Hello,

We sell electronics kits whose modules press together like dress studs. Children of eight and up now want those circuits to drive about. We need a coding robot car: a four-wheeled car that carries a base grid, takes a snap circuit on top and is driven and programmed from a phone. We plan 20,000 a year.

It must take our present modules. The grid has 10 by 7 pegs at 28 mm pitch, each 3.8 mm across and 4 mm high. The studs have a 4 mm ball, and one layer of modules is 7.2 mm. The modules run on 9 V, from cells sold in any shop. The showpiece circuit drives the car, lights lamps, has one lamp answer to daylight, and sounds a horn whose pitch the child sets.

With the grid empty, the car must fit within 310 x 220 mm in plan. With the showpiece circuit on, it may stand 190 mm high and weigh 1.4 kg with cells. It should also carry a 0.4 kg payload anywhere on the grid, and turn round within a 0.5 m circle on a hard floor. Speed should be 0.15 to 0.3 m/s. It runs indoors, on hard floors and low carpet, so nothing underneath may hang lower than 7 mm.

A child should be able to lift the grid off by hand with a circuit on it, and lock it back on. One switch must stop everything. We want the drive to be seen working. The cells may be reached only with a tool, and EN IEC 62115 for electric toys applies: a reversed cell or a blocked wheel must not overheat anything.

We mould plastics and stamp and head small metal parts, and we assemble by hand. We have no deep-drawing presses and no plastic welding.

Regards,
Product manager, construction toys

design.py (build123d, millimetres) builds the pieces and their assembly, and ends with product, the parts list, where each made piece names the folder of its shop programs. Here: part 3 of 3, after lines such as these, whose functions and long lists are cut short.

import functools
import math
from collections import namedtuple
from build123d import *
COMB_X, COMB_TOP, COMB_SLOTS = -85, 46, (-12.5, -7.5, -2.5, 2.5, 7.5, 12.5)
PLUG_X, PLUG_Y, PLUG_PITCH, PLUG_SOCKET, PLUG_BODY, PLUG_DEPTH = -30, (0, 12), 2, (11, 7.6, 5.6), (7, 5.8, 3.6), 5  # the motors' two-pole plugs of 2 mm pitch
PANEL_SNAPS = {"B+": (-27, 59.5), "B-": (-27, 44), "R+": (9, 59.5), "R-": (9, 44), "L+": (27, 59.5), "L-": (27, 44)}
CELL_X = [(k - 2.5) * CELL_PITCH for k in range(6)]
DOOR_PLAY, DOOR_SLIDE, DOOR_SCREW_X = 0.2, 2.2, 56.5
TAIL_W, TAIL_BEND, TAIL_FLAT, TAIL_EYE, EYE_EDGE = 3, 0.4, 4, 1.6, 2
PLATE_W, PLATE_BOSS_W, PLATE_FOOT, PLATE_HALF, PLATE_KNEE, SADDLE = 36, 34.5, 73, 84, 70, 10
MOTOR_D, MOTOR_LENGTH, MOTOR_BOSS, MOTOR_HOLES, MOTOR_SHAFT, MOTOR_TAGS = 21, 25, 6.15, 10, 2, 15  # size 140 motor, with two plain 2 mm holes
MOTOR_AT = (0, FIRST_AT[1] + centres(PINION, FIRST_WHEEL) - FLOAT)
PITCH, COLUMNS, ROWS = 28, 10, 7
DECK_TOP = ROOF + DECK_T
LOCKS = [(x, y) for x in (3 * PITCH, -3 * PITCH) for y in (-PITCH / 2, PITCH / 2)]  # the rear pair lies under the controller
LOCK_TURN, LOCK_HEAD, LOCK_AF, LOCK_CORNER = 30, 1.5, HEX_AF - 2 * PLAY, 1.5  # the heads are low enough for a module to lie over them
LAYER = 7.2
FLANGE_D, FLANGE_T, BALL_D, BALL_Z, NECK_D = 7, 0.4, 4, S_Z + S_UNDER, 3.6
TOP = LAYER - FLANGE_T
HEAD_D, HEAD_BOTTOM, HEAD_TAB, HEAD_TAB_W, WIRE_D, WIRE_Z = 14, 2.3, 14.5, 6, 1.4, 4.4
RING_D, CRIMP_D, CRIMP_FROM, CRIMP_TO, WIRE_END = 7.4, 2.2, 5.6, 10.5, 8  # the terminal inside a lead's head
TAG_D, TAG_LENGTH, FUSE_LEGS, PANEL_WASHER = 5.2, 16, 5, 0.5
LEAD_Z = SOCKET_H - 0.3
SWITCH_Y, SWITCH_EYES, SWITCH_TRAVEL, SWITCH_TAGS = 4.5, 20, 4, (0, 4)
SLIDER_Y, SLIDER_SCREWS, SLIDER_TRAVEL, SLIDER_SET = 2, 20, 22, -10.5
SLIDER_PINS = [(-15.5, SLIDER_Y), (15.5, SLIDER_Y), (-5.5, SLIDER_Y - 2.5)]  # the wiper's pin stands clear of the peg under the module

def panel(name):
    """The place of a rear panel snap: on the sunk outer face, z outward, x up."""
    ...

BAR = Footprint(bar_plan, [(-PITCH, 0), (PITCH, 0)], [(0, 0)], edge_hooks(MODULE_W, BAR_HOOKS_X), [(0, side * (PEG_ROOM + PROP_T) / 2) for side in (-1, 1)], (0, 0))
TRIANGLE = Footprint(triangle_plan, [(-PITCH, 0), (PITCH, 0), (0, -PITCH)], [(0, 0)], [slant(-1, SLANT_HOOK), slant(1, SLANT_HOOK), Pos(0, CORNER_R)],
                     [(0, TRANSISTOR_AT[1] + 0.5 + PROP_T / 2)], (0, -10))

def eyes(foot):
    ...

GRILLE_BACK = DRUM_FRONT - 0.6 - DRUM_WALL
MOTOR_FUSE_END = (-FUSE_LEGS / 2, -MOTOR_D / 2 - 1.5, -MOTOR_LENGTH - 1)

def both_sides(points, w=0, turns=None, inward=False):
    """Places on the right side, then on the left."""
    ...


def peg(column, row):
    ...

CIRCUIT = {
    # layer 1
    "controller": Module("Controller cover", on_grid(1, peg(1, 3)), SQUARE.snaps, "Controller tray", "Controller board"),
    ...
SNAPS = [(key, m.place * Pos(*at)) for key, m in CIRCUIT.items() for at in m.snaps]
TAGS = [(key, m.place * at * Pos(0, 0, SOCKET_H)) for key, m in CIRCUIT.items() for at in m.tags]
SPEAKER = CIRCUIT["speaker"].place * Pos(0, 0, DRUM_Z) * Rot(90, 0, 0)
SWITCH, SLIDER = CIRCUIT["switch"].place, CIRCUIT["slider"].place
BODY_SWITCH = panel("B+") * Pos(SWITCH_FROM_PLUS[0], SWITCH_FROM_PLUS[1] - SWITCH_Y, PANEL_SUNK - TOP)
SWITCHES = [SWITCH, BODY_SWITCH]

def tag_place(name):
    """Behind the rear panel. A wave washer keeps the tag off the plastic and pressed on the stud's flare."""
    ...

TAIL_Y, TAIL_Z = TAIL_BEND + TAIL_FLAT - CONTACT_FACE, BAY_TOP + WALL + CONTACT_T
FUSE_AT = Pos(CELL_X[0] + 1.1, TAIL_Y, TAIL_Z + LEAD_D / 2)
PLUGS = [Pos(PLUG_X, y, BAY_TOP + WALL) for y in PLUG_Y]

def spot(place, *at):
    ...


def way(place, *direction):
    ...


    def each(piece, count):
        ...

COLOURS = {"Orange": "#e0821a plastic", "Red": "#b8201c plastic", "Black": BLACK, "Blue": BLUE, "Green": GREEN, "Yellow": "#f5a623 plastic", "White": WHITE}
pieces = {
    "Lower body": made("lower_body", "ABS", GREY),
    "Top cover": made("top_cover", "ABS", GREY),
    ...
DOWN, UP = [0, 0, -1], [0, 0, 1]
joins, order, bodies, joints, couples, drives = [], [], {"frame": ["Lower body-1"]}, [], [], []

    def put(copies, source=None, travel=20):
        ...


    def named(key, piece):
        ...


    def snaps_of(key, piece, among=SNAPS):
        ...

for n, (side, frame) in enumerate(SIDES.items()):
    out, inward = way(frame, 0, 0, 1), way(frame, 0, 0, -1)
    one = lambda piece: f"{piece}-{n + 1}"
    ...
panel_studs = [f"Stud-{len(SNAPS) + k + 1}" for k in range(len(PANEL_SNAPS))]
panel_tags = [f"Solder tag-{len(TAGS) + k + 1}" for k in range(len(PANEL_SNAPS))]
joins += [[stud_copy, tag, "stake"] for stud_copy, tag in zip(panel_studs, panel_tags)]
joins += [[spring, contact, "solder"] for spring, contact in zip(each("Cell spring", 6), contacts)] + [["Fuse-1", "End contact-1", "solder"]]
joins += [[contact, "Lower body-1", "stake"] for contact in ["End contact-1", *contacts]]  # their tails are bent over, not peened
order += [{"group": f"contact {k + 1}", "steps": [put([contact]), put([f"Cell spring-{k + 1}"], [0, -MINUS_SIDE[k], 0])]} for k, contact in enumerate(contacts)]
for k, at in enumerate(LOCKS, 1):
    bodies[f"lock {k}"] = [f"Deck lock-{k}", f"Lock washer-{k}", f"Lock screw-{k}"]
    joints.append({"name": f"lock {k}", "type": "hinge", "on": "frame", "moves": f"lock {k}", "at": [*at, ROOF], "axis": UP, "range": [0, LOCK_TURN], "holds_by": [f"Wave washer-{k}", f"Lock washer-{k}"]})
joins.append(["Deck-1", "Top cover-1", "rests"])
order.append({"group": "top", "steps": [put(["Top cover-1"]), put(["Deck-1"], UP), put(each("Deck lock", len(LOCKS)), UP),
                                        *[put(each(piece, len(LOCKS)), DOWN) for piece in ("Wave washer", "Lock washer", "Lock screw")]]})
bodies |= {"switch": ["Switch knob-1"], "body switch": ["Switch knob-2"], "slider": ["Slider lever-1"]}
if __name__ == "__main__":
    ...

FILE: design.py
    joints += [*[{"name": name, "type": "slide", "on": "frame", "moves": name, "at": spot(at, 0, SWITCH_Y, TOP + 2), "axis": way(at, 1, 0, 0), "range": [-SWITCH_TRAVEL, 0], "holds_by": [f"Switch knob-{k}", f"Switch-{k}"]}
                 for k, (name, at) in enumerate(zip(("switch", "body switch"), SWITCHES), 1)],
               {"name": "slider", "type": "slide", "on": "frame", "moves": "slider", "at": spot(SLIDER, 0, SLIDER_Y, TOP + 5), "axis": way(SLIDER, 1, 0, 0),
                "range": [-SLIDER_TRAVEL / 2 - SLIDER_SET, SLIDER_TRAVEL / 2 - SLIDER_SET], "holds_by": ["Slider lever-1", "Slide resistor-1"]}]
    joins += [["Speaker drum-1", "Speaker face-1", "glue"], ["Speaker back-1", "Speaker drum-1", "snap"], ["Driver pad-1", "Speaker driver-1", "glue"],
              ["Wiper resistor-1", "Slide resistor-1", "solder"]]
    order.append({"group": "drum", "steps": [put(["Speaker drum-1"]), put(["Speaker driver-1"], way(SPEAKER, 0, 0, -1), 30), put(["Driver pad-1"], way(SPEAKER, 0, 0, -1)), put(["Speaker back-1"], way(SPEAKER, 0, 0, -1))]})
    fittings = {"switch": [put(["Switch-1", "Switch knob-1"], UP), put(each("Switch rivet", 2), UP)],
                "slider": [put(["Slide resistor-1", "Slider lever-1"], UP), put(each("Slider screw", 2), DOWN)],
                "speaker": [put(["@drum"], UP)]}
    for key, m in CIRCUIT.items():
        above, below, sockets = way(m.place, 0, 0, 1), way(m.place, 0, 0, -1), snaps_of(key, "Socket")
        top, bare = named(key, m.top), snaps_of(key, "Solder tag", TAGS)
        steps = [put([top])]
        if m.under == "Lead terminal":  # crimped on its wire, it stands in the head's mould
            steps = [put([named(key, m.under)]), put([top], above, 10)]
            joins.append([top, named(key, m.under), "overmould"])
        elif m.under:
            steps.append(put([named(key, m.under)], below, 10))
        if m.part:  # parts and wires are soldered to their tags in a jig, before these meet the plastic
            bare, wired = (bare[:2], bare[2:]) if key == "slider" else ([], bare)
            order.append({"group": f"{key} part", "steps": [put([named(key, m.part)]), put(wired, above, 15)]})
            steps.append(put([f"@{key} part"], below, 15))
            joins += [[named(key, m.part), tag, "solder"] for tag in wired]
        if bare:
            steps.append(put(bare, below, 10))
        steps += [put(sockets + snaps_of(key, "Socket spring"), below, 10), put(snaps_of(key, "Stud"), above, 10), *fittings.get(key, [])]
        joins += [[stud_copy, socket_copy, "stake"] for stud_copy, socket_copy in zip(snaps_of(key, "Stud"), sockets)]
        joins += [[stud_copy, top, "stake"] for stud_copy in snaps_of(key, "Stud")]  # squeezed between flange and socket
        if m.tray:
            steps.append(put([named(key, m.tray)], below, 10))
            joins.append([named(key, m.tray), named(key, m.top), "snap"])
        order.append({"group": key, "steps": steps})

    # each socket's spring grips the ball under it, or a peg of the grid
    balls = [(place * Pos(0, 0, LAYER)).position for _, place in SNAPS] + [(panel(name) * Pos(0, 0, FLANGE_T)).position for name in PANEL_SNAPS]
    pegs = [Vector(*peg(column, row), DECK_TOP) for column in range(COLUMNS) for row in range(ROWS)]
    for k, (_, place) in enumerate(SNAPS, 1):
        joins += [[f"Socket spring-{k}", f"Stud-{j}", "snap"] for j, at in enumerate(balls, 1) if (at - place.position).length < 0.01]
        joins += [[f"Socket spring-{k}", "Deck-1", "clamp"] for at in pegs if (at - place.position).length < 0.01]

    outside, inside = way(panel("B+"), 0, 0, 1), way(panel("B+"), 0, 0, -1)
    order += [put(["Lower body-1"]), put(["Switch-2", "Switch knob-2"], outside), put(["Switch rivet-3", "Switch rivet-4"], outside), put(each("Panel washer", 6), inside, 6), put(panel_tags, inside, 6), put(panel_studs, outside, 10), put(each("Motor socket", 2), UP),
              put(["End contact-1"], DOWN, 30), *[put([f"@contact {k + 1}"], DOWN, 30) for k in range(6)], put(["Fuse-1"], UP, 40),
              put(["@right drive"], [0, -1, 0], 55), put(["@left drive"], [0, 1, 0], 55), put(["Side screw-1", "Side screw-2"], [0, -1, 0], 35), put(["Side screw-3", "Side screw-4"], [0, 1, 0], 35),
              put(each("Motor plug", 2), [1, 0, 0], 10), put(["@top"], UP, 50), put(each("Cover screw", 6), DOWN, 65),
              put(each("Cell", 6), DOWN, 30), {"put": ["Battery door-1"], "path": [[DOOR_SLIDE, 0, 0], [0, 0, -20]]}, put(["Door screw-1"], DOWN),
              *[put([f"@{key}"], way(m.place, 0, 0, -1 if key == "collector" else 1), 25) for key, m in CIRCUIT.items()]]

    # ------------------------------------------------------------ cables

    def cable(d, finish, *points):
        """Each point is a place, or a place and the way that the cable runs there."""
        return {"d": d, "finish": finish, "through": [["frame", *map(list, point)] if len(point) == 2 else ["frame", list(point)] for point in points]}

    def lead(colour, start, end, *loop):
        """A flying lead, crimped in the terminal in each of its heads."""
        a, b = CIRCUIT[start].place, CIRCUIT[end].place
        return cable(WIRE_D, COLOURS[colour], *[(spot(a, x, 0, WIRE_Z), way(a, 1, 0, 0)) for x in (WIRE_END, HEAD_TAB)], *loop,
                     *[(spot(b, x, 0, WIRE_Z), way(b, -1, 0, 0)) for x in (HEAD_TAB, WIRE_END)])

    def body_wire(colour, snap, slot, to_comb, *onward):
        """From a tag of the rear panel through the comb."""
        return cable(1.2, COLOURS[colour], (spot(tag_place(snap), TAG_LENGTH, 0, 0), way(tag_place(snap), 0, 0, -1)), *to_comb, ((COMB_X, COMB_SLOTS[slot], COMB_TOP - 1.8), (1, 0, 0)), *onward)

    def switch_tag(k, outward):
        """Where a wire meets a tag of the body's switch."""
        return spot(BODY_SWITCH, SWITCH_TAGS[k], SWITCH_Y, TOP - 3.8), way(BODY_SWITCH, 0, 0, outward)

    def pole(n, side, x):
        """Where a wire meets the back of a motor's socket or plug."""
        return spot(PLUGS[n], x, side * PLUG_PITCH / 2, PLUG_SOCKET[2] / 2), (1, 0, 0)

    def motor_wire(colour, n, side, via, end):
        """From a motor's plug to its free tag or its fuse."""
        frame = both_sides([MOTOR_AT], PLATE_W)[n]
        return cable(1.2, COLOURS[colour], pole(n, side, PLUG_BODY[0] - PLUG_DEPTH), via, (spot(frame, end[0], end[1] - 5.5, 2.5 - PLATE_W), UP), (spot(frame, *end), way(frame, 0, 0, 1)))

    def tray_wire(place, start, eye):
        """Tinned wire under a module's face, from a pin to a tag."""
        return cable(0.6, "nickel", spot(place, *start, 3.4), spot(place, *eye, LEAD_Z))

    FREE_TAG, SOCKET_BACK, speaker = (-MOTOR_TAGS / 2, 0, -MOTOR_LENGTH - 3), -PLUG_SOCKET[0], CIRCUIT["speaker"].place
    # Rails: B+, 9 V from six AA cells through a 1.1 A fuse and the body's switch, which is the stop and cuts every load, 0.5 A in use
    #   and 1 A with both motors stalled; switched 9 V behind the showpiece's slide switch; 3.3 V, 20 mA, from the controller's regulator for its Bluetooth module; B- is the return.
    # Right motor: bridge A of the DRV8848 (1 A, 2 A peak), outputs 1 and 2, blue and yellow leads to R+ and R-, wires and a keyed plug to its tags.
    # Left motor: bridge B, outputs 3 and 4, white and green leads to L+ and L-, likewise. No brakes, no encoders.
    #   Each motor takes 0.2 A at its rated torque. Stalled it takes 0.52 A and trips the 0.25 A fuse that lies on its can.
    # Lamps, about 8 mA each through 330 Ohm: white on output 1, red on output 2. Yellow, to 15 mA.
    #   Colour lamp, 20 mA: in the transistor's emitter; its base is on output 4 through 330 Ohm, its collector on switched 9 V by a red lead.
    #   Links take them all to the tone module's minus and to the snap of the slide resistor's wiper, and a black lead from there to B-.
    # Horn: the fifth output, through the slide resistor and a black lead, feeds the tone module's pitch snap, 1 mA or 2. It sounds only while
    #   that output is on, at 500 to 1000 Hz as the slider is set. The speaker is returned by a black lead.
    # No lead reaches more than 155 behind the car's middle, so that the car turns within 0.5 m.
    # Leads and body wires are 0.2 mm2 (2 A). The body's wires come soldered to their tags and crimped in their sockets.
    cables = [
        lead("Orange", "supply", "B+", (-147.5, -81.5, 96), (-150, -74, 92), (-147.5, -64, 86.5), (-143, -53, 82.5), (-139.5, -42, 80.5)),
        lead("Red", "switched", "tone supply", (-147, -25.5, 112), (-150, -18, 113), (-146, -10, 115.5), (-128, -3, 121), (-120, 15, 130), (-114, 37, 133), (-108, 58, 124), (-99, 70, 116), (-90, 72, 111)),
        lead("Black", "return jumper", "speaker return", (-147, 41, 116), (-153, 52, 125), (-146, 63, 127), (-131, 69, 122), (-120, 69, 110), (-112, 66, 99), (-100, 65, 97), (-88, 67.5, 97)),
        lead("Black", "pitch", "pitch source", (30, 108, 109), (14, 115, 124), (2, 120, 133), (-10, 124, 129), (-41, 125, 113), (-72, 128, 116), (-86, 131, 128), (-99, 131, 139), (-109, 125, 138), (-107, 118, 129), (-95, 114, 122),
             (-80, 114, 117), (-70, 110, 112), (-58, 104, 106), (-44, 100, 100.5), (-32, 93, 97.5), (-27, 78, 96.5), (-27, 40, 96), (-27, 0, 96.5)),
        lead("Black", "lamp return", "B- second", (-68, -44, 97), (-95, -42.5, 97), (-125, -43, 97), (-139, -45, 96.5), (-146, -50, 88), (-147, -49, 76), (-144.5, -43, 64)),
        lead("Red", "collector supply", "collector", (-54, 76, 97), (-51, 90, 97), (-45, 101, 95), (-30, 106, 91), (20, 106, 89.5), (65, 109, 90)),
        lead("Black", "return", "B-", (-148, 27, 101), (-153, 20, 88), (-151, 6, 68), (-144, -2, 55), (-137, -6.5, 50)),
        lead("Blue", "output 1", "R+", (-120, -54, 97.5), (-131, -50, 99), (-142, -42, 100), (-146, -30, 93), (-145, -14, 86), (-138, 0, 81)),

        lead("Yellow", "output 2", "R-", (-83, -18.8, 111.8), (-93, -20.5, 111.5), (-104, -19.3, 110), (-116, -18.6, 109), (-128, -18.4, 107.5), (-140, -18, 104), (-150, -15, 92), (-153, -10, 65), (-150, -8, 40), (-143, -8, 32), (-136, -7, 32)),
        lead("White", "output 3", "L+", (-91, 41, 111.5), (-104, 48, 111), (-118, 55, 104), (-132, 59, 99.5), (-143, 60, 95), (-145, 58, 81), (-138, 51, 70)),
        lead("Green", "output 4", "L-", (-115, 43, 109), (-127, 46, 102), (-141, 48, 98), (-150, 53, 84), (-149, 59, 63), (-141, 58, 49), (-135, 50, 44.5)),
        cable(1.2, COLOURS["Red"], (spot(tag_place("B+"), TAG_LENGTH, 0, 0), way(tag_place("B+"), 0, 0, -1)), (-120.5, -41.5, 60.3), (-116.5, -45.5, 58.3), (-120.5, -49.5, 56.7), switch_tag(1, 1)),
        cable(1.2, COLOURS["Red"], switch_tag(0, -1), (-120.5, -46, 53), (-118.5, -38, 54), (-118, -26, 54), (-110, -15.5, 49), (-96, -12.5, 45), ((COMB_X, COMB_SLOTS[0], COMB_TOP - 1.8), (1, 0, 0)),
              (-66, -13, 46), (-46, -14, 46), (spot(FUSE_AT, FUSE_LEGS, 0, 2), (0, -1, 0))),
        body_wire("Black", "B-", 1, [(-120, -39, 44), (-118, -26, 44), (-111, -13, 44), (-97, -8, 44)], (-55, -8, 46), (25, -10, 46), ((CELL_X[-1], TAIL_Y - EYE_EDGE, TAIL_Z + 0.6), (0, -1, 0))),
        body_wire("Blue", "R+", 2, [], (-62, -2, 46), pole(0, -1, SOCKET_BACK)),
        body_wire("Yellow", "R-", 3, [], (-62, 2, 46), pole(0, 1, SOCKET_BACK)),
        body_wire("White", "L+", 4, [(-120, 39, 58), (-118, 26, 54), (-111, 13, 49), (-97, 8, 45)], (-62, 9, 46), pole(1, -1, SOCKET_BACK)),
        body_wire("Green", "L-", 5, [(-120, 39, 44), (-118, 26, 44), (-110, 15.5, 44), (-96, 12.5, 44)], (-62, 13, 46), pole(1, 1, SOCKET_BACK)),
        motor_wire("Blue", 0, -1, (-13, -2, 51), FREE_TAG),
        motor_wire("Yellow", 0, 1, (-9, 0, 48), MOTOR_FUSE_END),
        motor_wire("White", 1, -1, (-5, 7, 48), MOTOR_FUSE_END),
        motor_wire("Green", 1, 1, (2, 9, 50), FREE_TAG),
        *[tray_wire(SWITCH, (x + side * 0.2, SWITCH_Y), eye) for x, side, eye in zip(SWITCH_TAGS, (-1, 1), eyes(BAR))],
        *[tray_wire(SLIDER, pin, eye) for pin, eye in zip(SLIDER_PINS[:2], eyes(TRIANGLE))],
        *[cable(0.6, COLOURS[colour], (spot(SPEAKER, side * 4, -15, GRILLE_BACK - 7), way(SPEAKER, 0, 0, -1)), (spot(speaker, side * 4, 1, 18), DOWN), (spot(speaker, side * 4, 1, 8), DOWN),
                (spot(speaker, side * 8, 0.5, LEAD_Z - 0.1), way(speaker, side, 0, 0)), spot(speaker, *eye, LEAD_Z))
          for colour, side, eye in zip(("Black", "Red"), (-1, 1), eyes(BAR))],
    ]

    product = {
        "name": "Snap-module coding rover",
        "yearly": 20000,
        "pieces": pieces,
        "bodies": bodies,
        "joins": joins,
        "joints": joints,
        "stops": [{"joint": f"lock {k}", "at": at, "between": [f"Deck lock-{k}", "Top cover-1"]} for k in range(1, len(LOCKS) + 1) for at in (0, LOCK_TURN)],
        "couples": couples,
        "drives": drives,
        "rolls": {"along": [1, 0, 0], "wheels": [["right rear wheel", "Tyre-1"], ["right front wheel", "Tyre-2"], ["left front wheel", "Tyre-3"], ["left rear wheel", "Tyre-4"]]},  # it also steers, one side against the other
        "tools": [{"on": "Deck-1", "at": [0, 0, DECK_TOP], "payload_kg": 0.4}],
        "cables": cables,
        "order": order,
        "show": [{"move": {"switch": -SWITCH_TRAVEL, "lock 1": LOCK_TURN, "lock 2": LOCK_TURN}, "seconds": 0.3}, {"move": {"lock 1": 0, "lock 2": 0}, "seconds": 0.4},
                 {"move": {"switch": 0}, "light": True, "seconds": 0.4}, {"move": {"roll": 500}, "seconds": 2.2}, {"move": {"slider": 20}, "seconds": 0.6}, {"move": {"roll": 0}, "seconds": 2.2}],
        "spec": {"grams": 1200, "volts": 9},
    }
